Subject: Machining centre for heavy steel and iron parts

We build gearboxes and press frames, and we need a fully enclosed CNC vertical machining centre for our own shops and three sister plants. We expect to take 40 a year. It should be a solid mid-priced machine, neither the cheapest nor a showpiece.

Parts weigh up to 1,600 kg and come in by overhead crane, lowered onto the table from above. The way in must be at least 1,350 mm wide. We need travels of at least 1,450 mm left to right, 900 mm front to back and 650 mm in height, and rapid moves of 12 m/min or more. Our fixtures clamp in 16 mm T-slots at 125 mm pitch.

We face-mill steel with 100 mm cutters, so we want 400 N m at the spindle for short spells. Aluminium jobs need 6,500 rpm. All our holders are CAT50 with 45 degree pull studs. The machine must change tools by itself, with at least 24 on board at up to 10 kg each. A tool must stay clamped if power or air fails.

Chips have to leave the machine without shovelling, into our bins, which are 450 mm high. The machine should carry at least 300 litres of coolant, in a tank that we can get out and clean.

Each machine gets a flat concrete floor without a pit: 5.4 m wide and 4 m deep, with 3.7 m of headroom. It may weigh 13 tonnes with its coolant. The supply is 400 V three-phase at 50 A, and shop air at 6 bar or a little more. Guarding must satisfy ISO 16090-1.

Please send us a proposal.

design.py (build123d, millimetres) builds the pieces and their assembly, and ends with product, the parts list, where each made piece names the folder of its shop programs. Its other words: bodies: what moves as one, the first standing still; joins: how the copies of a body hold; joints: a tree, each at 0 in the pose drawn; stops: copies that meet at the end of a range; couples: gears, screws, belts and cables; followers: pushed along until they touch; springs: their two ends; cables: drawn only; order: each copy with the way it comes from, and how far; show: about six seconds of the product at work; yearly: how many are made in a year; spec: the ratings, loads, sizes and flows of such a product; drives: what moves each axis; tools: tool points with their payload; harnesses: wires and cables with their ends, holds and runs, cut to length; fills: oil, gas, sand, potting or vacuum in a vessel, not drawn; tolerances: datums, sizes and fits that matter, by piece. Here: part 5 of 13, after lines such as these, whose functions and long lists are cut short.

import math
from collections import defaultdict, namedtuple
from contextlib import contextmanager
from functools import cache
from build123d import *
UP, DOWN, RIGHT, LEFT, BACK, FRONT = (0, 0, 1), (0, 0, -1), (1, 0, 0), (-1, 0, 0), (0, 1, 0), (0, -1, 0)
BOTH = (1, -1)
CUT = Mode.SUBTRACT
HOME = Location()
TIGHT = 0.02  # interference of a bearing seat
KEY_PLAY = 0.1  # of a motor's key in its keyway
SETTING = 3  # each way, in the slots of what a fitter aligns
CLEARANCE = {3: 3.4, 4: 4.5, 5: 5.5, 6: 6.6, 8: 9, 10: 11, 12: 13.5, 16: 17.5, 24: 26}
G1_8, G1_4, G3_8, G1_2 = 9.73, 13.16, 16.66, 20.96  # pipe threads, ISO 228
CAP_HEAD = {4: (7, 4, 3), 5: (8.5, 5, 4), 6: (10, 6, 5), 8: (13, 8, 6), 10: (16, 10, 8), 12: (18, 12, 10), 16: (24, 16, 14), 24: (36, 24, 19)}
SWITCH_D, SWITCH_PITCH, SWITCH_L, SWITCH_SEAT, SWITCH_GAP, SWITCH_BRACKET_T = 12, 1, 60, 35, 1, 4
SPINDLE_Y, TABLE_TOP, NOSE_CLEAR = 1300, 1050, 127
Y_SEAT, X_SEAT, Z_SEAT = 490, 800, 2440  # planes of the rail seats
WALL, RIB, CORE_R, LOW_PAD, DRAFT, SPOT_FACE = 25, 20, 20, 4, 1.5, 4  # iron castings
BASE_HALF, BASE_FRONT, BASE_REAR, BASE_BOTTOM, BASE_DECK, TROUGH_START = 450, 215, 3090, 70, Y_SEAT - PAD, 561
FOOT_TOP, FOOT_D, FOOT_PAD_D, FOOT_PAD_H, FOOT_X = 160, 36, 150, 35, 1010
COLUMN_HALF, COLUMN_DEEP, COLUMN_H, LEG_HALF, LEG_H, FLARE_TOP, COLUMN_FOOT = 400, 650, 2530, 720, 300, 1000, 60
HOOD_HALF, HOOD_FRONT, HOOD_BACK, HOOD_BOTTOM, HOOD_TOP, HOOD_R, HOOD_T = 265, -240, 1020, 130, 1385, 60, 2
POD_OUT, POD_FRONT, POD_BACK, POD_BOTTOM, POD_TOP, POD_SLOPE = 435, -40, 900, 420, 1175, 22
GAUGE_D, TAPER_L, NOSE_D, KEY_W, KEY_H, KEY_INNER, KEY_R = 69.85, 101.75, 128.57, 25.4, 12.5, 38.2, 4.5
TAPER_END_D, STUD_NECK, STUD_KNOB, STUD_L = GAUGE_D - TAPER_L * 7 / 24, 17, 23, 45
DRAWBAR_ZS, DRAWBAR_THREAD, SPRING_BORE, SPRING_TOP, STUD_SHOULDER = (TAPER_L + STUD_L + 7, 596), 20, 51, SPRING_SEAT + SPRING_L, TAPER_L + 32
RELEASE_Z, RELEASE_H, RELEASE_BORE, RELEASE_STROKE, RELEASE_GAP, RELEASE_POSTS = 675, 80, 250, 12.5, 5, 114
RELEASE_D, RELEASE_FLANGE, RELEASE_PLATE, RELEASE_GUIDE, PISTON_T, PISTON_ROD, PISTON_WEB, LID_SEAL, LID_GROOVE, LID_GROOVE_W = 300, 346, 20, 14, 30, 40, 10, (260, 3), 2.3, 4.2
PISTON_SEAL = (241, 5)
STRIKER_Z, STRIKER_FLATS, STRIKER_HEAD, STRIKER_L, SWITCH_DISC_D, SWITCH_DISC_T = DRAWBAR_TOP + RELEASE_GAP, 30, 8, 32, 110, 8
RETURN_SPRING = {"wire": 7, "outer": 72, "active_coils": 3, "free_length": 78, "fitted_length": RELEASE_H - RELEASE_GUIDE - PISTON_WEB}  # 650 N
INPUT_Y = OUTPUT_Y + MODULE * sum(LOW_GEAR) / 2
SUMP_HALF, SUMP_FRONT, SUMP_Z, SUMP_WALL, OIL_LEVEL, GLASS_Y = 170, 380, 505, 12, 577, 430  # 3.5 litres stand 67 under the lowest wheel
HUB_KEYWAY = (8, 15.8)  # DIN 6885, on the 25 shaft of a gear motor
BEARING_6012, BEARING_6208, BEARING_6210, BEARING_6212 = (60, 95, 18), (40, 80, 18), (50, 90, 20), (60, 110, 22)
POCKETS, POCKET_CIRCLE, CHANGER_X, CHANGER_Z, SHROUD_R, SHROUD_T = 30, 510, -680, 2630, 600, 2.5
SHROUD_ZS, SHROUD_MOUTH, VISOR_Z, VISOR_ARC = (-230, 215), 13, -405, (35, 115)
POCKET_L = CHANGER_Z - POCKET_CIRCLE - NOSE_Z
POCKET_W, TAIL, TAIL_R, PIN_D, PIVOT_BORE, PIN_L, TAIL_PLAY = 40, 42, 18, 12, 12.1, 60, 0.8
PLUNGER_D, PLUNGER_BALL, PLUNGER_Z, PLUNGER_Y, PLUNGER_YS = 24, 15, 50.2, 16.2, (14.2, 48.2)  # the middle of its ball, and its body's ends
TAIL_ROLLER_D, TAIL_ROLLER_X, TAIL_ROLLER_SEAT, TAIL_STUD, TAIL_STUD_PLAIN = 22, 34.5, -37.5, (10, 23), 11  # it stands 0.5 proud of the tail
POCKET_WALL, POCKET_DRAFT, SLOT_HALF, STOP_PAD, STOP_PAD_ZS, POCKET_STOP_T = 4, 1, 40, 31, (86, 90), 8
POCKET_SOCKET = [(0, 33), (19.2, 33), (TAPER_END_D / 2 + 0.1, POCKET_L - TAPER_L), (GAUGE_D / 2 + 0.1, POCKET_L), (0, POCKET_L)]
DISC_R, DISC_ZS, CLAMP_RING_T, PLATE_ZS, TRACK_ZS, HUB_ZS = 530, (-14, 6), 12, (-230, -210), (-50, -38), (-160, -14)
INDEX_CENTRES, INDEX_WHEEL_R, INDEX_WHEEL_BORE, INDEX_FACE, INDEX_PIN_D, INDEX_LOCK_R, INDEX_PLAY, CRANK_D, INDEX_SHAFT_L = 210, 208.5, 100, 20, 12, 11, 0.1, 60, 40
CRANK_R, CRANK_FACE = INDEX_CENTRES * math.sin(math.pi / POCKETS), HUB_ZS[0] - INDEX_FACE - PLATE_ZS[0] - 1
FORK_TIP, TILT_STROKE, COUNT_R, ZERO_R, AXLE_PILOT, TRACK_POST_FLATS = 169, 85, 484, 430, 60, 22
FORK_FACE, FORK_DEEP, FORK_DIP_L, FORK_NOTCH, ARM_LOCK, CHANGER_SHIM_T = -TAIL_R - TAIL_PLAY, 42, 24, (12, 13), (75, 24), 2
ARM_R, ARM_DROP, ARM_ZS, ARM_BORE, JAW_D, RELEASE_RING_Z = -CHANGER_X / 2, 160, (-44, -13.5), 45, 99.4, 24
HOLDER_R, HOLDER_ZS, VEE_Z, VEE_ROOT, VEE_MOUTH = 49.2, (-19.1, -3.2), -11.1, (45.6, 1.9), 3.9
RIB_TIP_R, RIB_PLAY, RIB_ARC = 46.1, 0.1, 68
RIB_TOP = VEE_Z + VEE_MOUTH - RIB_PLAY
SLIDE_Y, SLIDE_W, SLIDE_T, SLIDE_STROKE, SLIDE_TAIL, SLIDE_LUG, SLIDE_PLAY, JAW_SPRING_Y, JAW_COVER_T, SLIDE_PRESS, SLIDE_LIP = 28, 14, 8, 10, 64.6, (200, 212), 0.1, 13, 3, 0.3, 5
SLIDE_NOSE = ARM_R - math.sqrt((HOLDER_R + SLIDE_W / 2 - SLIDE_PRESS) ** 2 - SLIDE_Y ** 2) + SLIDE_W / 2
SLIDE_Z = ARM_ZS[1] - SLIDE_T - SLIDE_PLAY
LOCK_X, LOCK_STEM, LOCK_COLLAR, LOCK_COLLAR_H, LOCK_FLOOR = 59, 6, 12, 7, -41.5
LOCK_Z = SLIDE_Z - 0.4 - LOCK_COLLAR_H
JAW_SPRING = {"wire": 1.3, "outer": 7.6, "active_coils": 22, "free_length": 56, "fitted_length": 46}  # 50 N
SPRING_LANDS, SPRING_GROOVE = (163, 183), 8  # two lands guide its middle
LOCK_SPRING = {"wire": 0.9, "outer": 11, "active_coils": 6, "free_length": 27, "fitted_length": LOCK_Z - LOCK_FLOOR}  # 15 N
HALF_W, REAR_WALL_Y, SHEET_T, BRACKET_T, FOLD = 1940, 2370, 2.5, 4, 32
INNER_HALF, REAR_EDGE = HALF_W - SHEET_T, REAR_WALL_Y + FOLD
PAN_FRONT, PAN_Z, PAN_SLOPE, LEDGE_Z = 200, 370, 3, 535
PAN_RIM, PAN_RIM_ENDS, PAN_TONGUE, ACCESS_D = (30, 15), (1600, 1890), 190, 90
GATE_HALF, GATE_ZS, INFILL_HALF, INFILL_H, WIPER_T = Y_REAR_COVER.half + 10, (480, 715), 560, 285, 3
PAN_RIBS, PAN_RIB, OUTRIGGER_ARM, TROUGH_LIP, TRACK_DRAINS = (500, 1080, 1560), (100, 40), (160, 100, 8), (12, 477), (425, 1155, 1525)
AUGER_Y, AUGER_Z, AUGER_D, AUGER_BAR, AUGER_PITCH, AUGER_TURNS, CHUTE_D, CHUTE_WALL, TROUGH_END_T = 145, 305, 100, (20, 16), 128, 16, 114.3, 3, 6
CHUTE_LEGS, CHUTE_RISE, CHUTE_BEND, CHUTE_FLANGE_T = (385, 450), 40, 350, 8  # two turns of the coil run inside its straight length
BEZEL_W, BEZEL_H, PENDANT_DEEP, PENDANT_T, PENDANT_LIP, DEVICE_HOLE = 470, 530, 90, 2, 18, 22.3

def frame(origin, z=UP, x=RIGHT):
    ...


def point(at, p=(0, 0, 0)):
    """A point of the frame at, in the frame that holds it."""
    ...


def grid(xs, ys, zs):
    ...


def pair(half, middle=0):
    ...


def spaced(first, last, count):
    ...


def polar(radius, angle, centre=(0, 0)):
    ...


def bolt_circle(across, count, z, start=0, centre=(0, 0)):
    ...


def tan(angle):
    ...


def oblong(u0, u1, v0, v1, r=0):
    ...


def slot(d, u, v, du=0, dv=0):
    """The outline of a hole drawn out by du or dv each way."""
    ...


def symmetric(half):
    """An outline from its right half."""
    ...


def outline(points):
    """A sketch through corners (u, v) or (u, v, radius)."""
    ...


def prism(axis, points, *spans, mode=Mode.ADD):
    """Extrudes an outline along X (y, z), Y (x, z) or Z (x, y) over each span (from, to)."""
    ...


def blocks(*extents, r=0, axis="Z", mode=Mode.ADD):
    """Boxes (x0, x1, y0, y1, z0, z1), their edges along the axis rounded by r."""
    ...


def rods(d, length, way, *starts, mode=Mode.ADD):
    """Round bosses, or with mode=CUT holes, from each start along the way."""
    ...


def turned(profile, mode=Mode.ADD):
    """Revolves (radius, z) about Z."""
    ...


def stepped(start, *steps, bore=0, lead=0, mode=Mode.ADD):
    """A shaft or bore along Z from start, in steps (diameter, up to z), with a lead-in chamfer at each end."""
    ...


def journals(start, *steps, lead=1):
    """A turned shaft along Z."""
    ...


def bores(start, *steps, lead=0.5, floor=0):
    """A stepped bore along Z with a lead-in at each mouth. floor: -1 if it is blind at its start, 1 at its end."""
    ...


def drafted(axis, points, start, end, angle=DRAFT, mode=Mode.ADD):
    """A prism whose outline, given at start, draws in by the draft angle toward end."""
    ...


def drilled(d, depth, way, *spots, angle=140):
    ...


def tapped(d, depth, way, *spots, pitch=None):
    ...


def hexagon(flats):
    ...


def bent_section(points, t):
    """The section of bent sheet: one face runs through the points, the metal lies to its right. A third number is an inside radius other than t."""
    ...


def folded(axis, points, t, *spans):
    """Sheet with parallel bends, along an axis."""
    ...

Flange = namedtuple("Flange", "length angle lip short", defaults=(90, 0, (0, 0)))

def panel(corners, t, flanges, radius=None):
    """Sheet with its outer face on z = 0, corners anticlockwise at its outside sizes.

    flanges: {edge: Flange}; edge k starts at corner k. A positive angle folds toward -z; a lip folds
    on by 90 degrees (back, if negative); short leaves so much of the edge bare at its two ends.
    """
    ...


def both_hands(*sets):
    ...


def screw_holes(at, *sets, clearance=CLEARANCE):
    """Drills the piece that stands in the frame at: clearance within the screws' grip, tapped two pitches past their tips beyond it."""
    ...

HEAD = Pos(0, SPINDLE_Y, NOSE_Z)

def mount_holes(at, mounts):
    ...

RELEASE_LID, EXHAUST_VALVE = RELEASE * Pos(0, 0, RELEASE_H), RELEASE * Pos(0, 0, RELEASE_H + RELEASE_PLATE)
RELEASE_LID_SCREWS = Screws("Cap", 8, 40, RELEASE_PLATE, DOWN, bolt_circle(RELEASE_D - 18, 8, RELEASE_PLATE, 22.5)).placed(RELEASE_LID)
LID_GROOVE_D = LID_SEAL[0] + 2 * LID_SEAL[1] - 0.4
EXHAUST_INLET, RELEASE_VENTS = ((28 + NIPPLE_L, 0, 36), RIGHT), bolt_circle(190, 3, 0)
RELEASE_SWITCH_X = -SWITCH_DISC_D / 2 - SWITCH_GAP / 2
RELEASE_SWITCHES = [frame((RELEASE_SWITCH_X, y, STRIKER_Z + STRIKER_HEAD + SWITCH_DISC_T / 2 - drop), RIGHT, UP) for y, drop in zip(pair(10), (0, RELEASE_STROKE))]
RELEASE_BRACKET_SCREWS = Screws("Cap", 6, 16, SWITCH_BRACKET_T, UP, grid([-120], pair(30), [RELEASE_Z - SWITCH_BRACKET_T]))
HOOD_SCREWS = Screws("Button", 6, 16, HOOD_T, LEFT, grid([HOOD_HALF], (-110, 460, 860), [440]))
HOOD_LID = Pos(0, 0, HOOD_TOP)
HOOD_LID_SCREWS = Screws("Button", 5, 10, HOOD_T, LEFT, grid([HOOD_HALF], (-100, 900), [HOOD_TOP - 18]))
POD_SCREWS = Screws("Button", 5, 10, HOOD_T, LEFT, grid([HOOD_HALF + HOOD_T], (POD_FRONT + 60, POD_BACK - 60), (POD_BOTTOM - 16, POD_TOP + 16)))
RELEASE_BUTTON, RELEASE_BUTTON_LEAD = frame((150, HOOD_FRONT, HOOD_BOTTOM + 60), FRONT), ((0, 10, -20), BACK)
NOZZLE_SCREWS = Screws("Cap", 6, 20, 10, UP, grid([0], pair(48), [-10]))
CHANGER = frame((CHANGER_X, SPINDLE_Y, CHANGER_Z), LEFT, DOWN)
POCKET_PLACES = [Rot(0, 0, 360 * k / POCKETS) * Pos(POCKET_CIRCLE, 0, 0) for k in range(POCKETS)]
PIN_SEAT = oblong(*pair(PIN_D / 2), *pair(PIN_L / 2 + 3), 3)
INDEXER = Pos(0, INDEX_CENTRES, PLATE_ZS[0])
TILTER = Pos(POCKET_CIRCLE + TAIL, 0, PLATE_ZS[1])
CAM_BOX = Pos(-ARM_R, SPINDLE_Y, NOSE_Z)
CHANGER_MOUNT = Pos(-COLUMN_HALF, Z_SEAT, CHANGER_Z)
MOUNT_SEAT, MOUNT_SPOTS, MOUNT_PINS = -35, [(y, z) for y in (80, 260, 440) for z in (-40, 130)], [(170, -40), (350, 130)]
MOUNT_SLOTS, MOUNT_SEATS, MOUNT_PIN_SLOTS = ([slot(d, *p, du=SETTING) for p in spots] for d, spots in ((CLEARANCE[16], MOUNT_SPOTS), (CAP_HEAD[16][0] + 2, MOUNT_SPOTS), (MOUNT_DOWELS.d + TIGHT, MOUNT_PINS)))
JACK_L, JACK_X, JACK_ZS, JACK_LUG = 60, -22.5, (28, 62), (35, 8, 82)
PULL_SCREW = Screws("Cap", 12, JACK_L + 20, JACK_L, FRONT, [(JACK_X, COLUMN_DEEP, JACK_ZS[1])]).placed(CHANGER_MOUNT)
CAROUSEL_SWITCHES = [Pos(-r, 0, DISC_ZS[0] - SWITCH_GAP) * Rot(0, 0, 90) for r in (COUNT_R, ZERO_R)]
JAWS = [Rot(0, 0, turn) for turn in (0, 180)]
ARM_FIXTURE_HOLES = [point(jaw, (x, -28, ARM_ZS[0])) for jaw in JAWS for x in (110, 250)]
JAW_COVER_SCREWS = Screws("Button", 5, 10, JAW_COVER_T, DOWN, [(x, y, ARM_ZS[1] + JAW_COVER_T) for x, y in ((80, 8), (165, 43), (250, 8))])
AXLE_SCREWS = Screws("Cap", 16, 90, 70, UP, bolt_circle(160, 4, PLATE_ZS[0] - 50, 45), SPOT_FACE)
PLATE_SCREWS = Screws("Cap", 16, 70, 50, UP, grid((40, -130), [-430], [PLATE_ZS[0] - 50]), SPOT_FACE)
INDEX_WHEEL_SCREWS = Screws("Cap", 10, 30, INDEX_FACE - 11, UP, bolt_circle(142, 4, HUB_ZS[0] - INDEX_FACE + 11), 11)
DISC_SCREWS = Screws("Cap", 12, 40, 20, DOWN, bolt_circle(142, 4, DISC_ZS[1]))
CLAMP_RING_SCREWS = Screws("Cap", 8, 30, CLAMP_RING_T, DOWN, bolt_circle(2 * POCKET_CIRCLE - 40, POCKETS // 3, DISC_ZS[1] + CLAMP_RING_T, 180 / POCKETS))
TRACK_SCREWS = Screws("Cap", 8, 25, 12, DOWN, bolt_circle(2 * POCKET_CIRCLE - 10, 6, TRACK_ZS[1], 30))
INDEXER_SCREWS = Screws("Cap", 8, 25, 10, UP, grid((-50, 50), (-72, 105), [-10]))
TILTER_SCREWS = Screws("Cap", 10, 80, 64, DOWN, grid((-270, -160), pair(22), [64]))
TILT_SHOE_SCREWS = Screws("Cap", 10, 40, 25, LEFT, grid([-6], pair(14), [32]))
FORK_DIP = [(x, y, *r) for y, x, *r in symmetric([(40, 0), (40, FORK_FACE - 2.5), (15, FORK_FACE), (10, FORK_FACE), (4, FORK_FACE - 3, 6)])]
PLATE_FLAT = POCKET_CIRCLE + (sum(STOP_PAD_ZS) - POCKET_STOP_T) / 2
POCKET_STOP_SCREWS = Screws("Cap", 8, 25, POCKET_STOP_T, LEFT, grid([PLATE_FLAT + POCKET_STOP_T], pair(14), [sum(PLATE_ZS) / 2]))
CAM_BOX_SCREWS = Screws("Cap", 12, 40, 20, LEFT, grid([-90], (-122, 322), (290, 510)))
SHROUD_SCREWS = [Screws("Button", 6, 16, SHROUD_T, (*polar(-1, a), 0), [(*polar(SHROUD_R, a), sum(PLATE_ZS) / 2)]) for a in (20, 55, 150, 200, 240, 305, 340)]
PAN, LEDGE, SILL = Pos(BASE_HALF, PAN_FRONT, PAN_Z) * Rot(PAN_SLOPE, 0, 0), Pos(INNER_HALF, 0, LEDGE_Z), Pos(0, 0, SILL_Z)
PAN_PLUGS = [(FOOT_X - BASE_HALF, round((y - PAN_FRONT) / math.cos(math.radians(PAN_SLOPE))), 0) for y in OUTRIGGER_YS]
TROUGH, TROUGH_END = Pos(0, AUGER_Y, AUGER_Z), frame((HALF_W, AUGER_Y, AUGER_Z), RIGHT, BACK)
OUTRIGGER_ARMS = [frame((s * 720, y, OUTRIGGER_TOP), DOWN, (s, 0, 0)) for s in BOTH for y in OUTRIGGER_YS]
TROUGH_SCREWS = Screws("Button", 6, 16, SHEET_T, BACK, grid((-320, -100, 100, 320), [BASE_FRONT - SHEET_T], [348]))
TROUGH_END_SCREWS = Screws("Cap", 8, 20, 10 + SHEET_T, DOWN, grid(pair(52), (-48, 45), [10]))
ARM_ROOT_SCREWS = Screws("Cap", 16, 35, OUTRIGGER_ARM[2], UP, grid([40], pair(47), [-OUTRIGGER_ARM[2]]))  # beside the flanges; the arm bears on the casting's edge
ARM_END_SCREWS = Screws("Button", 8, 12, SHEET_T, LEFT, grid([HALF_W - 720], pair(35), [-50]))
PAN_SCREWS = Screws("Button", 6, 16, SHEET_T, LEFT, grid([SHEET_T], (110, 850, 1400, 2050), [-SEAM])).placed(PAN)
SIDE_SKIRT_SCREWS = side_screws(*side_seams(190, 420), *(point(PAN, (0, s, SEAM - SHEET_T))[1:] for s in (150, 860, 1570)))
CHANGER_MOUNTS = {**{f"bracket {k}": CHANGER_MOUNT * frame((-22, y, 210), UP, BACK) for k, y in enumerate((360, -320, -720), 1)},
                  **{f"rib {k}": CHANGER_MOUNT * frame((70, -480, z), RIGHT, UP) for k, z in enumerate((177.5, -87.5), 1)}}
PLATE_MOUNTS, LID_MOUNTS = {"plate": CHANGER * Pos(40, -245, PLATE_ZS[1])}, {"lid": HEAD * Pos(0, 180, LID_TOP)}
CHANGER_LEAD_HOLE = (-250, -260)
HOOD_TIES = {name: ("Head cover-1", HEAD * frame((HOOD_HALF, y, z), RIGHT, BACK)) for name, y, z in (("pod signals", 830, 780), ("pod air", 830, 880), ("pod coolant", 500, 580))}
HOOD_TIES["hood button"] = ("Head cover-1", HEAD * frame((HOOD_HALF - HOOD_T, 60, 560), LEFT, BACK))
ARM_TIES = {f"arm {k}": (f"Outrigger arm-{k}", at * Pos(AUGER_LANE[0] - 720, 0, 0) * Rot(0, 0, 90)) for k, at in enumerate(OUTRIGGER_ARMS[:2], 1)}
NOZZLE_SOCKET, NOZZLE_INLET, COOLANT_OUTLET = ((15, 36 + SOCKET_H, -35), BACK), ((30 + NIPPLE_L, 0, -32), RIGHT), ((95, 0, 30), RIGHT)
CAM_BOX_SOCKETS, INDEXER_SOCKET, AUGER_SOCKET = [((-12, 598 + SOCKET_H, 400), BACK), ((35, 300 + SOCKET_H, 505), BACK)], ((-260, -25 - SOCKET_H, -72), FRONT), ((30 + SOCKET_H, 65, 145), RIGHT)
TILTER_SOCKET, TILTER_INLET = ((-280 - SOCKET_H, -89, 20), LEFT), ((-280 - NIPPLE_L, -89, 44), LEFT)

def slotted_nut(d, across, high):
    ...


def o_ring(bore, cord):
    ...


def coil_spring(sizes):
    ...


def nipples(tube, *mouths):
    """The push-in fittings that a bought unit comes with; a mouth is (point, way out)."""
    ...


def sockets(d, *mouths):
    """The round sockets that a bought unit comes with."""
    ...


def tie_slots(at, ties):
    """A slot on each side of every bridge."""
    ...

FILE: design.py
def make_striker_bolt():  # its jet lets release air into the drawbar
    with BuildPart() as bolt:
        prism("Z", hexagon(STRIKER_FLATS), (0, STRIKER_HEAD))
        journals(STRIKER_HEAD - 2, (16, STRIKER_HEAD), (13, STRIKER_HEAD + 4), (16, STRIKER_HEAD + STRIKER_L))
        drilled(CLEARANCE[5], STRIKER_L, DOWN, (0, 0, STRIKER_HEAD + STRIKER_L))
        rods(2, STRIKER_HEAD, UP, (0, 0, 0), mode=CUT)
    return bolt.part


def make_switch_disc():  # one switch sees its rim when the tool is clamped, the other when it is released
    with BuildPart() as disc:
        stepped(0, (SWITCH_DISC_D, SWITCH_DISC_T), bore=16.3)
    return disc.part


def make_release_bracket():
    leg = RELEASE_SWITCH_X - SWITCH_SEAT + SWITCH_BRACKET_T
    with BuildPart() as bracket:
        folded("Y", [(-132, RELEASE_Z), (leg, RELEASE_Z), (leg, STRIKER_Z - 20)], SWITCH_BRACKET_T, pair(40))
        rods(SWITCH_D, SWITCH_SEAT, LEFT, *map(point, RELEASE_SWITCHES), mode=CUT)
        screw_holes(HOME, RELEASE_BRACKET_SCREWS)
    return bracket.part


def make_piston_seal():
    return o_ring(*PISTON_SEAL)


def make_lid_seal():
    return o_ring(*LID_SEAL)


def make_return_spring():
    return coil_spring(RETURN_SPRING)


def make_release_lid():  # its seal lies against the groove's outer wall
    with BuildPart() as lid:
        journals(0, (RELEASE_D, RELEASE_PLATE))
        stepped(0, (190, 2), (G1_2, RELEASE_PLATE), mode=CUT)
        stepped(0, (LID_GROOVE_D, LID_GROOVE), bore=LID_GROOVE_D - 2 * LID_GROOVE_W, mode=CUT)
        screw_holes(RELEASE_LID, RELEASE_LID_SCREWS)
    return lid.part


def make_exhaust_valve():
    with BuildPart() as valve:
        stepped(-12, (G1_2, 0), (24, 16), lead=1)
        prism("Z", hexagon(27), (0, 8))
        blocks((-28, 28, -22, 22, 14, 58), r=8, axis="X")
        rods(24, 50, LEFT, (-28, 0, 36))  # silencer
        nipples(12, EXHAUST_INLET)
        stepped(-12, (12, 42), mode=CUT)
        rods(6, EXHAUST_INLET[0][0], LEFT, EXHAUST_INLET[0], mode=CUT)
    return valve.part


def tool_holder(below):
    """A CAT50 holder with its pull stud; below: the profile under the flange."""
    with BuildPart() as tool:
        stud = [(TAPER_END_D / 2, TAPER_L), (19, TAPER_L), (19, TAPER_L + 10), (STUD_NECK / 2, TAPER_L + 10), (STUD_NECK / 2, STUD_SHOULDER), (STUD_KNOB / 2, STUD_SHOULDER + 3), (STUD_KNOB / 2, TAPER_L + 41), (9, TAPER_L + STUD_L), (0, TAPER_L + STUD_L)]
        vee = [(HOLDER_R, VEE_Z - VEE_MOUTH), *((VEE_ROOT[0], z) for z in pair(VEE_ROOT[1], VEE_Z)), (HOLDER_R, VEE_Z + VEE_MOUTH)]
        turned([*below, (35, HOLDER_ZS[0]), (HOLDER_R, HOLDER_ZS[0]), *vee, (HOLDER_R, HOLDER_ZS[1]), (GAUGE_D / 2, HOLDER_ZS[1]), (GAUGE_D / 2, 0), *stud])
        blocks((35.5, 60, -12.85, 12.85, HOLDER_ZS[0], 0), (-60, -37.7, -12.85, 12.85, HOLDER_ZS[0], 0), mode=CUT)
    return tool.part


def make_face_mill():
    with BuildPart() as mill:
        add(tool_holder([(0, -106), (30, -106), (34, -110), (44, -110), (50, -104), (50, -85), (35, -62)]))
        with PolarLocations(48, 6):  # chip pockets
            blocks((-14, 14, 0, 18, -111, -84), r=4, mode=CUT)
    return mill.part


def make_end_mill():
    return tool_holder([(0, -220), (12.5, -220), (12.5, -120), (24, -120), (32, -105), (32, -38), (35, -35)])


def make_shell_mill():
    with BuildPart() as mill:
        add(tool_holder([(0, -171), (14, -171), (16, -175), (23, -175), (25, -171), (25, -157), (22, -153), (22, -50), (35, -44)]))
        with PolarLocations(25, 5):  # chip pockets
            blocks((-8, 8, 0, 11, -176, -157), r=3, mode=CUT)
    return mill.part


def make_boring_head():
    with BuildPart() as head:
        add(tool_holder([(0, -164), (27, -164), (27, -136), (24, -132), (24, -34), (35, -28)]))
        blocks((-30, 30, -12, 12, -168, -148), r=3)  # the slide, with its bar
        rods(10, 55, DOWN, (6, 0, -168))
    return head.part


def make_spot_drill():
    return tool_holder([(0, -135), (4, -131), (4, -92), (15, -92), (21, -84), (21, -66), (18, -64), (18, -36), (35, -28)])


def make_twist_drill():
    return tool_holder([(0, -190), (4, -187.5), (4, -72), (17, -72), (25, -66), (25, -46), (20, -44), (20, -34), (35, -28)])


def make_head_cover():
    with BuildPart() as cover:
        folded("Z", [(HOOD_HALF, HOOD_BACK), (HOOD_HALF, HOOD_FRONT, HOOD_R), (-HOOD_HALF, HOOD_FRONT, HOOD_R), (-HOOD_HALF, HOOD_BACK)], HOOD_T, (HOOD_BOTTOM, HOOD_TOP))
        blocks((HOOD_HALF - 5, HOOD_HALF + 5, POD_FRONT + 100, POD_BACK - 100, 640, POD_TOP - 120), r=30, axis="X", mode=CUT)  # into the valve pod
        blocks((HOOD_HALF - 5, HOOD_HALF + 5, HOOD_BACK - 45, HOOD_BACK + 20, 950, 1030), r=15, axis="X", mode=CUT)  # for the spindle motor's cables
        tie_slots(HEAD, HOOD_TIES)
        rods(DEVICE_HOLE, HOOD_T, BACK, point(RELEASE_BUTTON), mode=CUT)
        rods(40, HOOD_T, RIGHT, (-HOOD_HALF, GLASS_Y, OIL_LEVEL), mode=CUT)  # to read the gear oil's level
        screw_holes(HOME, *both_hands(HOOD_SCREWS, HOOD_LID_SCREWS), POD_SCREWS)
    return cover.part


def make_release_button():  # one hand works the drawbar while the other holds the tool; the control heeds it only with the spindle at rest
    with BuildPart() as button:
        stepped(-28, (20, -14), (22, 0), (28, 3), lead=0.8)
        stepped(2.2, (16, 3), mode=CUT)
    return button.part


def make_head_cover_lid():
    half, front = HOOD_HALF - HOOD_T, HOOD_FRONT + HOOD_T + 0.5
    with BuildPart() as lid:
        panel(oblong(-half, half, front + HOOD_R, HOOD_BACK), HOOD_T, {1: Flange(30), 2: Flange(30), 3: Flange(30)})
        prism("Z", symmetric([(half - 2 * HOOD_T, front, HOOD_R - 2 * HOOD_T), (half - 2 * HOOD_T, front + HOOD_R)]), (-HOOD_T, 0))
        blocks(*((*pair(70, x), *pair(4, y), -HOOD_T, 0) for x in pair(80) for y in spaced(*pair(100, INPUT_Y), 11)), r=4, mode=CUT)  # motor's air
        screw_holes(HOOD_LID, *both_hands(HOOD_LID_SCREWS))
    return lid.part


def pod_section(inset=0):
    eave = POD_TOP - (POD_OUT - HOOD_HALF) * tan(POD_SLOPE)
    return [(HOOD_HALF + HOOD_T, POD_TOP - 1.1 * inset), (POD_OUT - inset, eave - 0.7 * inset), (POD_OUT - inset, POD_BOTTOM + inset), (HOOD_HALF + HOOD_T, POD_BOTTOM + inset)]


def make_valve_pod():
    with BuildPart() as pod:
        folded("Y", [(HOOD_HALF + HOOD_T, POD_TOP + 28), *pod_section(), (HOOD_HALF + HOOD_T, POD_BOTTOM - 28)], HOOD_T, (POD_FRONT + HOOD_T, POD_BACK))
        blocks((HOOD_HALF + 22, HOOD_HALF + 105, POD_FRONT + 25, POD_FRONT + 85, POD_BOTTOM, POD_BOTTOM + HOOD_T), r=20, mode=CUT)  # down to the nozzle
        screw_holes(HOME, POD_SCREWS)
    return pod.part


def make_valve_pod_end():
    with BuildPart() as end:
        prism("Y", [(*p, 3) for p in pod_section(0.5)], (POD_FRONT, POD_FRONT + HOOD_T))
    return end.part


def make_valve_pod_back():  # open toward the head, for what comes from the chain
    with BuildPart() as back:
        prism("Y", [(*p, 3) for p in (*pod_section(0.5), (HOOD_HALF + HOOD_T, 540), (POD_OUT - 20, 540), (POD_OUT - 20, 940), (HOOD_HALF + HOOD_T, 940))], (POD_BACK, POD_BACK + HOOD_T))
    return back.part


def make_coolant_nozzle():
    with BuildPart() as nozzle:
        blocks((-30, 30, -58, 58, -10, 0), (-30, 30, -36, 36, -55, 0), r=6)
        rods(14, 60, (-0.8, 0.25, -0.55), (-15, 5, -42))
        nipples(25, NOZZLE_INLET)
        sockets(12, NOZZLE_SOCKET)
        screw_holes(HOME, NOZZLE_SCREWS)
    return nozzle.part


# ---------------------------------------------------------------- Tool changer

def changer_bracket_casting():
    tip, ribs = SPINDLE_Y - Z_SEAT - 110, ((-100, -75), (165, 190))
    with BuildPart() as bracket:
        blocks((-37, -2 * LOW_PAD, tip, 500, -120, 210), (-37, -LOW_PAD - CHANGER_SHIM_T, 30, 500, -120, 210), (-50, 2, tip, tip + 620, -120, 210), r=CORE_R, axis="X")
        blocks((-37, -2 * LOW_PAD, 480, COLUMN_DEEP - JACK_L, *JACK_LUG[1:]), r=8, axis="X")  # ear for the screws that align it
        prism("Z", [(-30, -520), (-190, 0, 40), (-190, 120, 40), (-30, 480)], *ribs)
        prism("Z", [(-10, tip + 30), (70, tip + 300, 40), (70, -420, 40), (-10, -170)], *ribs)
        prism("Z", [(-10, -1040), (43, -1040), (70, tip + 300, 40), (70, -420, 40), (-10, -170), (-10, 30), (-190, 30), (-190, 0, 40), (-30, -520)], (ribs[0][0], ribs[1][1]))  # closed, against twist
        prism("Z", [(2, -1020, 8), (28, -1020, 8), (50, tip + 305, CORE_R), (50, -425, CORE_R), (-30, -175, CORE_R), (-30, 10, CORE_R), (-171, 10, CORE_R), (-12, -510, CORE_R), (-12, -610, CORE_R), (2, -640, CORE_R)],
              (ribs[0][1], ribs[1][0]), mode=CUT)
        rods(70, 300, LEFT, (100, -260, 45), mode=CUT)  # for a sling, and to empty the sand
        rods(56, 60, RIGHT, *((20, y, z) for _, y, z in PLATE_SCREWS.placed(CHANGER_MOUNT.inverse() * CHANGER).spots), mode=CUT)  # for the key
    return bracket.part


def make_changer_bracket():
    with BuildPart() as bracket:
        add(changer_bracket_casting())
        for outlines, xs in ((MOUNT_SLOTS + MOUNT_PIN_SLOTS, (MOUNT_SEAT - SPOT_FACE, 0)), (MOUNT_SEATS, (MOUNT_SEAT - SPOT_FACE, MOUNT_SEAT))):
            for opening in outlines:
                prism("X", opening, xs, mode=CUT)
        screw_holes(CHANGER_MOUNT, PULL_SCREW, AXLE_SCREWS.placed(CHANGER), PLATE_SCREWS.placed(CHANGER))
        mount_holes(CHANGER_MOUNT, CHANGER_MOUNTS)
    return bracket.part


def make_changer_shim():  # the fitter picks its thickness
    with BuildPart() as shim:
        blocks((-LOW_PAD - CHANGER_SHIM_T, -LOW_PAD, 45, 480, -72, 162), r=CORE_R, axis="X")
        rods(CLEARANCE[16], CHANGER_SHIM_T, LEFT, *((-LOW_PAD, *p) for p in MOUNT_SPOTS + MOUNT_PINS), mode=CUT)
    return shim.part


def make_jack_screw():  # ISO 4026
    with BuildPart() as screw:
        stepped(-JACK_L, (12, 0), lead=1.5)
        prism("Z", hexagon(6), (-8, 0), mode=CUT)
    return screw.part


def make_changer_plate():
    with BuildPart() as plate:
        stepped(PLATE_ZS[0], (2 * (SHROUD_R - SHROUD_T), PLATE_ZS[1]), bore=AXLE_PILOT)
        blocks((PLATE_FLAT, SHROUD_R, -100, 100, *PLATE_ZS), mode=CUT)  # seat of the pocket's stop
        rods(70, 20, UP, point(INDEXER), mode=CUT)
        rods(40, 20, UP, (-530, 0, PLATE_ZS[0]), (*CHANGER_LEAD_HOLE, PLATE_ZS[0]), mode=CUT)  # for a sling, and for the air line and leads
        rods(12, 20, UP, *((x, y, PLATE_ZS[0]) for x, y, _ in TRACK_SCREWS.spots), mode=CUT)
        screw_holes(HOME, AXLE_SCREWS, PLATE_SCREWS, INDEXER_SCREWS.placed(INDEXER), TILTER_SCREWS.placed(TILTER), POCKET_STOP_SCREWS, *SHROUD_SCREWS)
        screw_holes(CHANGER, CAM_BOX_SCREWS.placed(CAM_BOX))
        mount_holes(CHANGER, PLATE_MOUNTS)
    return plate.part


def make_carousel_axle():
    with BuildPart() as axle:
        journals(PLATE_ZS[1] - 12, (AXLE_PILOT - 0.05, PLATE_ZS[1]), (196, PLATE_ZS[1] + 22), (72, HUB_ZS[0]), (59.2, HUB_ZS[0] + 3), (BEARING_6212[0] + TIGHT, HUB_ZS[1] - 3), (57, HUB_ZS[1] + 1), (60, HUB_ZS[1] + 20))
        screw_holes(HOME, AXLE_SCREWS)
    return axle.part


def make_carousel_hub():
    _, seat, wide = BEARING_6212
    with BuildPart() as hub:
        stepped(HUB_ZS[0], (175, HUB_ZS[1]), lead=1)
        bores(HUB_ZS[0], (seat, HUB_ZS[0] + wide), (100, HUB_ZS[1] - wide), (seat, HUB_ZS[1]), lead=1)
        screw_holes(HOME, INDEX_WHEEL_SCREWS, DISC_SCREWS)
    return hub.part


def make_lock_nut_m60():
    return slotted_nut(60, 80, 16)


def make_index_wheel():  # a slot for the crank's pin and a seat for its lock at each pocket
    half = INDEX_PIN_D / 2 + INDEX_PLAY
    with BuildPart() as wheel:
        stepped(0, (2 * INDEX_WHEEL_R, INDEX_FACE), bore=INDEX_WHEEL_BORE)
        rods(2 * (INDEX_LOCK_R + INDEX_PLAY), INDEX_FACE, UP, *bolt_circle(2 * INDEX_CENTRES, POCKETS, 0, 90), mode=CUT)
        with PolarLocations(0, POCKETS, 90 + 180 / POCKETS):
            blocks((INDEX_CENTRES - CRANK_R - half - 0.5, INDEX_WHEEL_R + 2 * half, *pair(half), 0, INDEX_FACE), r=half, mode=CUT)
        rods(9, INDEX_FACE, UP, *bolt_circle(330, 6, 0), mode=CUT)  # for the fixture's screws
        screw_holes(Pos(0, 0, HUB_ZS[0] - INDEX_FACE), INDEX_WHEEL_SCREWS)
    return wheel.part


def make_index_crank():  # drawn in the middle of its dwell, its half-round lock in the wheel's seat
    with BuildPart() as crank:
        stepped(2, (CRANK_D, CRANK_FACE), (2 * INDEX_LOCK_R, CRANK_FACE + INDEX_FACE))
        blocks((*pair(CRANK_D), 0, CRANK_D, CRANK_FACE, CRANK_FACE + INDEX_FACE), mode=CUT)
        rods(INDEX_PIN_D, INDEX_FACE, UP, (0, CRANK_R, CRANK_FACE))
        bores(2, (25 - TIGHT, INDEX_SHAFT_L + 1), floor=1)
        blocks((0, HUB_KEYWAY[1], *pair(HUB_KEYWAY[0] / 2), 0, INDEX_SHAFT_L - 1), mode=CUT)
    return crank.part


def keyed_output(inside, length):
    """The 25 shaft of a gear motor, with its key."""
    with BuildPart() as shaft:
        stepped(-inside, (25, length), lead=1)
        blocks((8, 15.5, *pair((HUB_KEYWAY[0] - KEY_PLAY) / 2), length - 35, length - 3), r=3.5, axis="X")
    return shaft.part


def make_index_motor_case():
    with BuildPart() as case:
        blocks((-62, 62, -85, 118, -10, 0), (-60, 60, -58, 90, -125, 0), r=10)
        rods(120, 250, LEFT, (-58, 35, -72))
        sockets(17, INDEXER_SOCKET)
        rods(25.1, 95, DOWN, (0, 0, 0), mode=CUT)
        screw_holes(HOME, INDEXER_SCREWS)
    return case.part


def make_index_motor_shaft():
    return keyed_output(90, INDEX_SHAFT_L)


def pocket_slots():
    with Locations(*POCKET_PLACES):
        blocks((*pair(SLOT_HALF), *pair(POCKET_W / 2 + 0.3), -30, 30), r=4, mode=CUT)


def make_carousel_disc():
    with BuildPart() as disc:
        stepped(DISC_ZS[0], (2 * DISC_R, DISC_ZS[1]), bore=100)
        pocket_slots()
        with Locations(*POCKET_PLACES):  # seats of the pivot pins
            prism("Z", PIN_SEAT, (-PIN_D / 2, DISC_ZS[1]), mode=CUT)
        rods(24, DISC_ZS[1] - DISC_ZS[0], UP, (-ZERO_R, 0, DISC_ZS[0]), mode=CUT)  # marks pocket 1
        screw_holes(HOME, DISC_SCREWS, CLAMP_RING_SCREWS)
    return disc.part


def make_clamp_ring():  # shuts the pivot pins in
    with BuildPart() as ring:
        stepped(DISC_ZS[1], (2 * DISC_R, DISC_ZS[1] + CLAMP_RING_T), bore=860)
        pocket_slots()
        screw_holes(HOME, CLAMP_RING_SCREWS)
    return ring.part


def roller_recess(deep):
    r = TAIL_ROLLER_D / 2 + 1
    return Solid.make_cone(r, r + deep * tan(POCKET_DRAFT), deep, Plane((TAIL_ROLLER_X, 0, TAIL_ROLLER_SEAT), z_dir=DOWN))


def make_pocket():  # CAT50 pot, parted on XZ; the roller in its tail runs on the track, its heel rests on the clamp ring
    small_end, w, half, mouth = POCKET_L - TAPER_L, POCKET_WALL, POCKET_W / 2, GAUGE_D / 2 + 0.1
    eye, tail, heel = PIN_D / 2 + 0.1 + w, Vector(TAIL, -TAIL), DISC_ZS[1] + CLAMP_RING_T
    boss, seat = PLUNGER_D / 2 + w - 1, (TAIL_ROLLER_X, 0, TAIL_ROLLER_SEAT)
    strut = [((6.3, 6.3), (TAIL - 4.5, 17.1 - TAIL)), ((TAIL - 17.1, 4.5 - TAIL), (-6.3, -6.3)), ((eye, 31), (eye, 1)), ((-eye, 1), (-eye, 31))]
    with BuildPart() as pocket:
        turned([(0, 29), (22.7, 29.5), (TAPER_END_D / 2 + w, small_end), (mouth + w - 0.6, POCKET_L - w), (mouth + 9, POCKET_L - w + 0.3), (mouth + 9, POCKET_L), (0, POCKET_L)])
        for side in BOTH:
            drafted("Y", [(-52, heel + 2), (-43, heel + 2), (-37, 31), (-8, 31), (-7, -3), (TAIL - 5, -TAIL - 5), (TAIL + 5, 5 - TAIL), (8, 2), (8, 31), (20, 31), (mouth + 7, POCKET_L - 2), (-mouth - 7, POCKET_L - 2), (-52, 39)], 0, side * (w - 1) / 2, POCKET_DRAFT)  # web
            for wall in (*strut, [(14, 29), (-36, 29, 2), (-42, heel, 2), (-54, heel, 2), (-54, 40, 6), (-46, 110)]):
                drafted("Y", bent_section(wall, w), 0, side * (half - 0.5 if len(wall) == 2 else 12), POCKET_DRAFT)
            for centre, r in (((0, 0), eye + 0.3), (tuple(tail), TAIL_R)):
                add(Solid.make_cone(r, r - half * tan(POCKET_DRAFT), half, Plane((centre[0], 0, centre[1]), z_dir=(0, side, 0))))
            add(Solid.make_cone(TAIL_R - w, TAIL_R - w + half * tan(POCKET_DRAFT), half, Plane((TAIL, side * (w - 1) / 2, -TAIL), z_dir=(0, side, 0))), mode=CUT)
            drafted("Y", oblong(21, STOP_PAD, *STOP_PAD_ZS), 0, side * 10, POCKET_DRAFT)  # this rib meets the stop when it is tipped
        add(Solid.make_cone(boss + PLUNGER_YS[1] * tan(POCKET_DRAFT), boss, PLUNGER_YS[1], Plane((0, 0, PLUNGER_Z), z_dir=BACK)))
        rods(TAIL_STUD[0] + 2 * w, TAIL_STUD[1], UP, seat)
        add(roller_recess(2 * TAIL_R), mode=CUT)
        drafted("Z", oblong(-12.6, 12.6, 38, 38 + w, 1.5), POCKET_L, POCKET_L + 12, POCKET_DRAFT)  # enters the holder's drive slot
        turned(POCKET_SOCKET, CUT)
        rods(PIVOT_BORE, POCKET_W, BACK, (0, -half, 0), mode=CUT)
        rods(PLUNGER_D, PLUNGER_YS[1], BACK, (0, PLUNGER_YS[0], PLUNGER_Z), mode=CUT)
        rods(*TAIL_STUD, UP, seat, mode=CUT)
    return pocket.part


def make_pocket_pin():
    with BuildPart() as pin:
        stepped(0, (PIN_D, PIN_L), lead=0.5)
    return pin.part


def make_ball_plunger():  # from the middle of its ball
    face, end = (y - PLUNGER_Y for y in PLUNGER_YS)
    with BuildPart() as plunger:
        stepped(face, (PLUNGER_D, end))
        Sphere(PLUNGER_BALL / 2)
        prism("Z", hexagon(12), (end - 8, end), mode=CUT)
    return plunger.part


def make_tail_roller():  # KR22
    near, far = (z - TAIL_ROLLER_SEAT for z in TRACK_ZS)
    with BuildPart() as roller:
        journals(near - 0.5, (17, near), (TAIL_ROLLER_D, far), (17, 0), TAIL_STUD, lead=0.3)
        prism("Z", hexagon(5), (near - 0.5, near + 4), mode=CUT)
    return roller.part


def make_pocket_stop():  # the fork presses the tipped pocket on its end, which is set so that the tool hangs plumb
    xs = (PLATE_FLAT, PLATE_FLAT + POCKET_STOP_T)
    with BuildPart() as stop:
        prism("X", symmetric([(30, PLATE_ZS[0] - 8, 4), (30, PLATE_ZS[1] + 10, 10), (12, -STOP_PAD, 2)]), xs)
        for _, y, z in POCKET_STOP_SCREWS.spots:
            prism("X", slot(CLEARANCE[8], y, z, dv=SETTING), xs, mode=CUT)
    return stop.part


def make_pocket_track():  # open at the bottom, where the fork takes the tail
    with BuildPart() as track:
        stepped(TRACK_ZS[0], (2 * (POCKET_CIRCLE + TAIL_ROLLER_X - TAIL_ROLLER_D / 2 - 0.3), TRACK_ZS[1]), bore=2 * POCKET_CIRCLE - 60)
        blocks((400, 600, -27, 27, *TRACK_ZS), mode=CUT)
        blocks((-POCKET_CIRCLE, 20 - ZERO_R, -25, 25, *TRACK_ZS), r=10)  # carries the switches that count the pockets and find the first
        rods(SWITCH_D, SWITCH_SEAT, DOWN, *map(point, CAROUSEL_SWITCHES), mode=CUT)
        screw_holes(HOME, TRACK_SCREWS)
    return track.part


def make_track_post():
    high = TRACK_ZS[0] - PLATE_ZS[1]
    with BuildPart() as post:
        prism("Z", hexagon(TRACK_POST_FLATS), (0, high))
        journals(-18, (12, -3), (9.4, 0), (12, 2))
        tapped(8, 16, DOWN, (0, 0, high))
    return post.part


def make_tilt_cylinder():
    with BuildPart() as cylinder:
        blocks((-300, -135, -74, 74, 0, 64), (-280, -200, -104, -60, 8, 56), r=5, axis="X")  # barrel and valve
        rods(36, 24, UP, (-195, 0, 64))  # the rod lock, which a spring sets when the air fails
        sockets(12, TILTER_SOCKET)
        nipples(6, TILTER_INLET)
        rods(20.1, 165, RIGHT, *grid([-300], pair(52), [32]), mode=CUT)
        rods(20.1, 140, LEFT, (-135, 0, 32), mode=CUT)
        screw_holes(HOME, TILTER_SCREWS)
    return cylinder.part


def make_tilt_slide():
    with BuildPart() as slide:
        blocks((-47, -31, -70, 70, 4, 60), r=4, axis="X")
        rods(20, 200, LEFT, *grid([-47], pair(52), [32]))
        rods(20, 135, LEFT, (-47, 0, 32))
        screw_holes(HOME, TILT_SHOE_SCREWS)
    return slide.part


def make_tilt_shoe():  # a fork that carries the track across its gap; the lowest pocket's roller runs into its dip and hands the load to the tail's cheeks
    jaw, floor = TAIL_R + 1, FORK_TIP - FORK_DEEP
    with BuildPart() as shoe:
        prism("Y", [(-31, 8), (-6, 8), (-6, 60, 10), (31, 105), (31, FORK_TIP), (jaw, FORK_TIP), (jaw, floor, 6), (FORK_FACE, floor, 6), (FORK_FACE, FORK_TIP), (-31, FORK_TIP)], pair(25))
        prism("Z", FORK_DIP, (FORK_TIP - FORK_DIP_L, FORK_TIP), mode=CUT)
        blocks((jaw, 31, *pair(FORK_NOTCH[0]), FORK_TIP - FORK_NOTCH[1], FORK_TIP), mode=CUT)  # clears the boss of the roller's stud
        screw_holes(HOME, TILT_SHOE_SCREWS)
    return shoe.part

def make_cam_box():
    with BuildPart() as box:
        blocks((-110, 60, -100, 300, 150, 550), (-110, -90, -140, 340, 265, 535), r=25, axis="X")
        stepped(RELEASE_RING_Z, (144, RELEASE_RING_Z + 10), (104, 150))  # its ring presses the arm's lock pins down
        rods(150, 300, BACK, (-12, 298, 400))  # brake motor
        for d, mouth in zip((17, 12), CAM_BOX_SOCKETS):
            sockets(d, mouth)
        rods(70.1, 490 - RELEASE_RING_Z, UP, (0, 0, RELEASE_RING_Z), mode=CUT)
        screw_holes(HOME, CAM_BOX_SCREWS)
    return box.part


def make_cam_box_quill():
    with BuildPart() as quill:
        stepped(40, (70, 480), bore=55.1, lead=1)
    return quill.part


def make_cam_box_shaft():
    with BuildPart() as shaft:
        stepped(ARM_ZS[0] - 2, (ARM_BORE, RIB_TOP), (55, 470), lead=1)
    return shaft.part


def make_locking_assembly():  # its cones clamp the arm on the shaft, at whatever angle the jaws meet spindle and pocket
    across, wide = ARM_LOCK
    with BuildPart() as rings:
        stepped(0, (across, wide), bore=ARM_BORE, lead=0.5)
        with PolarLocations((across + ARM_BORE) / 4, 12):
            stepped(-CAP_HEAD[8][1], (CAP_HEAD[8][0], 0))
            prism("Z", hexagon(CAP_HEAD[8][2]), (-CAP_HEAD[8][1], -4), mode=CUT)
    return rings.part


def slide_outline(play=0, stroke=0):
    """A jaw slide with its lug; with play and stroke, the room that it runs in."""
    near, far = pair(SLIDE_W / 2 + play, SLIDE_Y)
    back, side = (SLIDE_LUG[0] - JAW_SPRING["fitted_length"], JAW_SPRING_Y - 8) if stroke else (SLIDE_LUG[0], JAW_SPRING_Y - 7)
    tail, nose, round_end = (SLIDE_TAIL - stroke - 5, SLIDE_NOSE, 0) if stroke else (SLIDE_TAIL, SLIDE_NOSE, SLIDE_W / 2)
    start, end, guide = *SPRING_LANDS, JAW_SPRING_Y - SPRING_GROOVE / 2
    land = [(start, side, 3.5), (start, guide, 0), (end, guide, 0), (end, side, 3.5)] if stroke else []
    return [(tail, near, 3.5 if stroke else 1), (back, near, 3.5), (back, side, 3.5), *land, (SLIDE_LUG[1], side, 3.5), (SLIDE_LUG[1], near, 3.5), (nose, near, round_end), (nose, far, round_end), (tail, far, 3.5 if stroke else 1)]


def inner_land():
    """The land between a jaw's spring and its slide."""
    return oblong(*SPRING_LANDS, JAW_SPRING_Y + SPRING_GROOVE / 2, SLIDE_Y - SLIDE_W / 2 - SLIDE_PLAY, 1)


def make_changer_arm():  # each jaw has two V ribs for the holder's groove, and a way for its slide
    r = JAW_D / 2
    jaw = [(ARM_R + r, 3, 3), (ARM_R + r, -r, r), (ARM_R - r, -r, r), (ARM_R - r, 3, 20)]
    half = [(ARM_R - 130, -52, 100), (ARM_R - 60, -69, 40), (ARM_R + 69, -69, 60), (ARM_R + 69, 3, 5), *jaw, (ARM_R - 62, 52, 10)]
    bottom, top = ARM_ZS[0], RIB_TOP
    tip, root = (VEE_ROOT[1] + (at - VEE_ROOT[0]) * (VEE_MOUTH - VEE_ROOT[1]) / (HOLDER_R - VEE_ROOT[0]) - RIB_PLAY for at in (RIB_TIP_R, r + 1))
    rib = [(r + 1, VEE_Z - root), (62, VEE_Z - root), (62, top), (HOLDER_R, top), (RIB_TIP_R, VEE_Z + tip), (RIB_TIP_R, VEE_Z - tip)]
    with BuildPart() as arm:
        prism("Z", half + [(-p[0], -p[1], *p[2:]) for p in half], ARM_ZS)
        stepped(ARM_ZS[1], (80, top))
        with Locations(*JAWS):
            add([Pos(ARM_R, 0, 0) * Rot(0, 0, start) * Solid.revolve(Plane.XZ.location * outline(rib), RIB_ARC, Axis.Z) for start in (180, 360 - RIB_ARC)])
            prism("Z", [(ARM_R - 13.4, -52), (ARM_R + 13.4, -52), (ARM_R + 10, -39, 2), (ARM_R - 10, -39, 2)], (HOLDER_ZS[0], ARM_ZS[1]))  # enters the holder's drive slot, under the spindle's key
            prism("Z", slide_outline(SLIDE_PLAY, SLIDE_STROKE), (SLIDE_Z, top), mode=CUT)
            prism("Z", inner_land(), (SLIDE_Z, ARM_ZS[1]))
            rods(LOCK_COLLAR + 0.2, top - LOCK_FLOOR, UP, (LOCK_X, SLIDE_Y, LOCK_FLOOR), mode=CUT)
        stepped(bottom, (ARM_LOCK[0], bottom + ARM_LOCK[1]), (ARM_BORE + TIGHT, top), mode=CUT)
        rods(9, top - bottom, UP, *ARM_FIXTURE_HOLES, mode=CUT)
        screw_holes(HOME, *(JAW_COVER_SCREWS.placed(at) for at in JAWS))
    return arm.part


def make_jaw_slide():  # its round nose presses behind the holder's flange and its lip lies under it; its forked tail straddles the lock pin's stem
    with BuildPart() as slide:
        prism("Z", slide_outline(), (SLIDE_Z, SLIDE_Z + SLIDE_T))
        blocks((SLIDE_NOSE - 2 * SLIDE_W, SLIDE_NOSE + SLIDE_LIP, *pair(SLIDE_W / 2, SLIDE_Y), SLIDE_Z, HOLDER_ZS[0] - 2 * RIB_PLAY), r=SLIDE_W / 2)
        blocks((0, LOCK_X + SLIDE_STROKE + LOCK_STEM / 2, *pair(LOCK_STEM / 2 + 0.25, SLIDE_Y), SLIDE_Z, 0), r=LOCK_STEM / 2 + 0.25, mode=CUT)
    return slide.part


def make_lock_pin():  # once the arm has dropped, its collar rises behind the slide and locks the holder in
    with BuildPart() as pin:
        journals(LOCK_Z, (LOCK_COLLAR, LOCK_Z + LOCK_COLLAR_H), (LOCK_STEM, RELEASE_RING_Z), lead=0.5)
    return pin.part


def make_jaw_spring():
    return coil_spring(JAW_SPRING)


def make_lock_spring():
    return coil_spring(LOCK_SPRING)


def make_jaw_cover():
    with BuildPart() as cover:
        blocks((44, ARM_R - 76, -2, 51, ARM_ZS[1], ARM_ZS[1] + JAW_COVER_T), r=5)
        rods(LOCK_STEM + 0.3, JAW_COVER_T, UP, (LOCK_X, SLIDE_Y, ARM_ZS[1]), mode=CUT)
        screw_holes(HOME, JAW_COVER_SCREWS)
    return cover.part


def make_carousel_shroud():
    with BuildPart() as shroud:
        for zs, (start, end) in ((SHROUD_ZS, (SHROUD_MOUTH, 360 - SHROUD_MOUTH)), ((VISOR_Z, SHROUD_ZS[0]), VISOR_ARC)):
            with BuildSketch(Plane.XZ.rotated((0, 0, start))):
                add(outline(oblong(SHROUD_R - SHROUD_T, SHROUD_R, *zs)))
            revolve(axis=Axis.Z, revolution_arc=end - start)
        for screws in SHROUD_SCREWS:
            rods(CLEARANCE[6], screws.length, screws.way, Vector(screws.spots[0]) - Vector(screws.way), mode=CUT)
    return shroud.part


# ---------------------------------------------------------------- Enclosure

BOXED = dict.fromkeys(range(4), Flange(FOLD))
SIDE_FOLDS = {0: Flange(FOLD, short=(FOLD, FOLD + 3)), 2: Flange(FOLD, short=(FOLD + 3, FOLD))}


def make_outrigger_arm():
    with BuildPart() as arm:
        wide, high, t = OUTRIGGER_ARM
        panel(oblong(0, INNER_HALF - 720, *pair(wide / 2)), t, dict.fromkeys(range(3), Flange(high)), 1.5 * t)
        tie_slots(OUTRIGGER_ARMS[0], ARM_TIES)
        rods(ACCESS_D, t, DOWN, (FOOT_X - 720, 0, 0), mode=CUT)  # for a socket on the levelling screw and its nut
        screw_holes(HOME, ARM_ROOT_SCREWS, ARM_END_SCREWS)
    return arm.part


def chip_trough(hand):  # two halves, butt-welded
    half, floor, lip = BASE_FRONT - AUGER_Y, -AUGER_D / 2 - 4.5, (TROUGH_LIP[0] - AUGER_Y, TROUGH_LIP[1] - AUGER_Z)
    with BuildPart() as trough:
        folded("X", [(half, 57), (half, -10), (25, floor), (-25, floor), (-half, -10), (-half, 100), lip], SHEET_T, sorted((0, hand * (INNER_HALF - TROUGH_END_T))))
        with Locations(frame((0, *lip), (0, -half - lip[0], 100 - lip[1]), RIGHT)):  # its lip reaches under the skirts' folds, and round their seam
            blocks((-4, 4, -5, 5, -1, FOLD + 2), mode=CUT)
        if hand < 0:
            blocks(*((*pair(2, x), -8, 8, floor - 1, floor + 4) for x in spaced(-1830, -1190, 33)), mode=CUT)  # strainer over the tank
        screw_holes(TROUGH, TROUGH_SCREWS)
    return trough.part


def make_right_chip_trough():
    return chip_trough(1)


def make_left_chip_trough():
    return chip_trough(-1)


def make_trough_end():
    with BuildPart() as end:
        blocks((-78, 78, -62, 60, -SHEET_T - TROUGH_END_T, -SHEET_T), r=6)
        rods(AUGER_D + 4, 20, DOWN, (0, 0, 0), mode=CUT)
        screw_holes(HOME, TROUGH_END_SCREWS)
    return end.part


def make_auger_coil():  # one length of flat bar coiled on edge; two are butt-welded
    with BuildPart() as coil:
        with BuildLine():
            turn = Helix(AUGER_PITCH, AUGER_PITCH, (AUGER_D - AUGER_BAR[0]) / 2)
            add([Pos(0, 0, k * AUGER_PITCH) * turn for k in range(1, AUGER_TURNS)])
        with BuildSketch(Plane(turn @ 0, x_dir=RIGHT, z_dir=BACK)):
            Rectangle(*AUGER_BAR)
        sweep(is_frenet=True)
    return coil.part


def make_auger_hub():
    with BuildPart() as hub:
        stepped(-130, (AUGER_D - 2 * AUGER_BAR[0] - 0.2, 0), lead=2)
        stepped(-130, (25 - TIGHT, 0), mode=CUT)
        blocks((0, HUB_KEYWAY[1], *pair(HUB_KEYWAY[0] / 2), -130, 0), mode=CUT)
    return hub.part


def make_auger_motor_case():
    with BuildPart() as case:
        blocks((-68, 68, -62, 60, 0, 10), r=8)
        stepped(10, (112, 90), (104, 215), lead=4)
        blocks((-30, 30, 40, 80, 110, 180), r=5)
        sockets(17, AUGER_SOCKET)
        rods(25.1, 70, UP, (0, 0, 0), mode=CUT)
        screw_holes(HOME, TROUGH_END_SCREWS)
    return case.part


def make_auger_motor_shaft():
    return keyed_output(65, 70)


def make_chute_flange():
    with BuildPart() as flange:
        blocks((-75, 75, -70, 70, 0, CHUTE_FLANGE_T), r=8)
        rods(CHUTE_D - 2 * CHUTE_WALL, 10, UP, (0, 0, 0), mode=CUT)
        screw_holes(HOME, TROUGH_END_SCREWS)
    return flange.part


def make_chip_chute():
    with BuildPart() as chute:
        with BuildLine(Plane.YZ):
            FilletPolyline((0, 0), (0, CHUTE_LEGS[0]), polar(CHUTE_LEGS[1], 90 - CHUTE_RISE, (0, CHUTE_LEGS[0])), radius=CHUTE_BEND)
        with BuildSketch():
            Circle(CHUTE_D / 2)
            Circle(CHUTE_D / 2 - CHUTE_WALL, mode=CUT)
        sweep()
    return chute.part


@cache
def make_right_chip_pan():  # its outer and rear edges are turned up and bedded in polyurethane sealant; its tongue reaches through the gate, under the way cover's edge
    length, wide = (REAR_WALL_Y - SHEET_T - PAN_FRONT) / math.cos(math.radians(PAN_SLOPE)), INNER_HALF - SHEET_T - BASE_HALF
    tongue, (high, low), (level, end) = GATE_HALF - BASE_HALF - 1, PAN_RIM, PAN_RIM_ENDS
    with BuildPart() as pan:
        panel([(0, 0), (wide, 0), (wide, length), (tongue, length), (tongue, length + PAN_TONGUE), (0, length + PAN_TONGUE)], SHEET_T,
              {0: Flange(12, short=(0, 5)), 1: Flange(high, -90, short=(5, length - end)), 2: Flange(45, PAN_SLOPE - 90, short=(0, 5)), 5: Flange(FOLD, short=(PAN_TONGUE, 40))})
        prism("X", [(level, high), (end, low), (end, high)], (wide - 1, wide + SHEET_T), mode=CUT)  # under the skirt's fold
        blocks((wide - 2 * SHEET_T, wide + SHEET_T, end, length - 2 * SHEET_T, -SHEET_T, 0))
        rods(ACCESS_D, SHEET_T, DOWN, *PAN_PLUGS, mode=CUT)  # over the levelling screws
        screw_holes(PAN, PAN_SCREWS, SIDE_SKIRT_SCREWS)
    return pan.part


def make_pan_plug():
    with BuildPart() as bung:
        stepped(-SHEET_T - 3, (ACCESS_D + 1.2, -SHEET_T), (ACCESS_D, 0), (ACCESS_D + 14, 3), lead=1.5)
    return bung.part
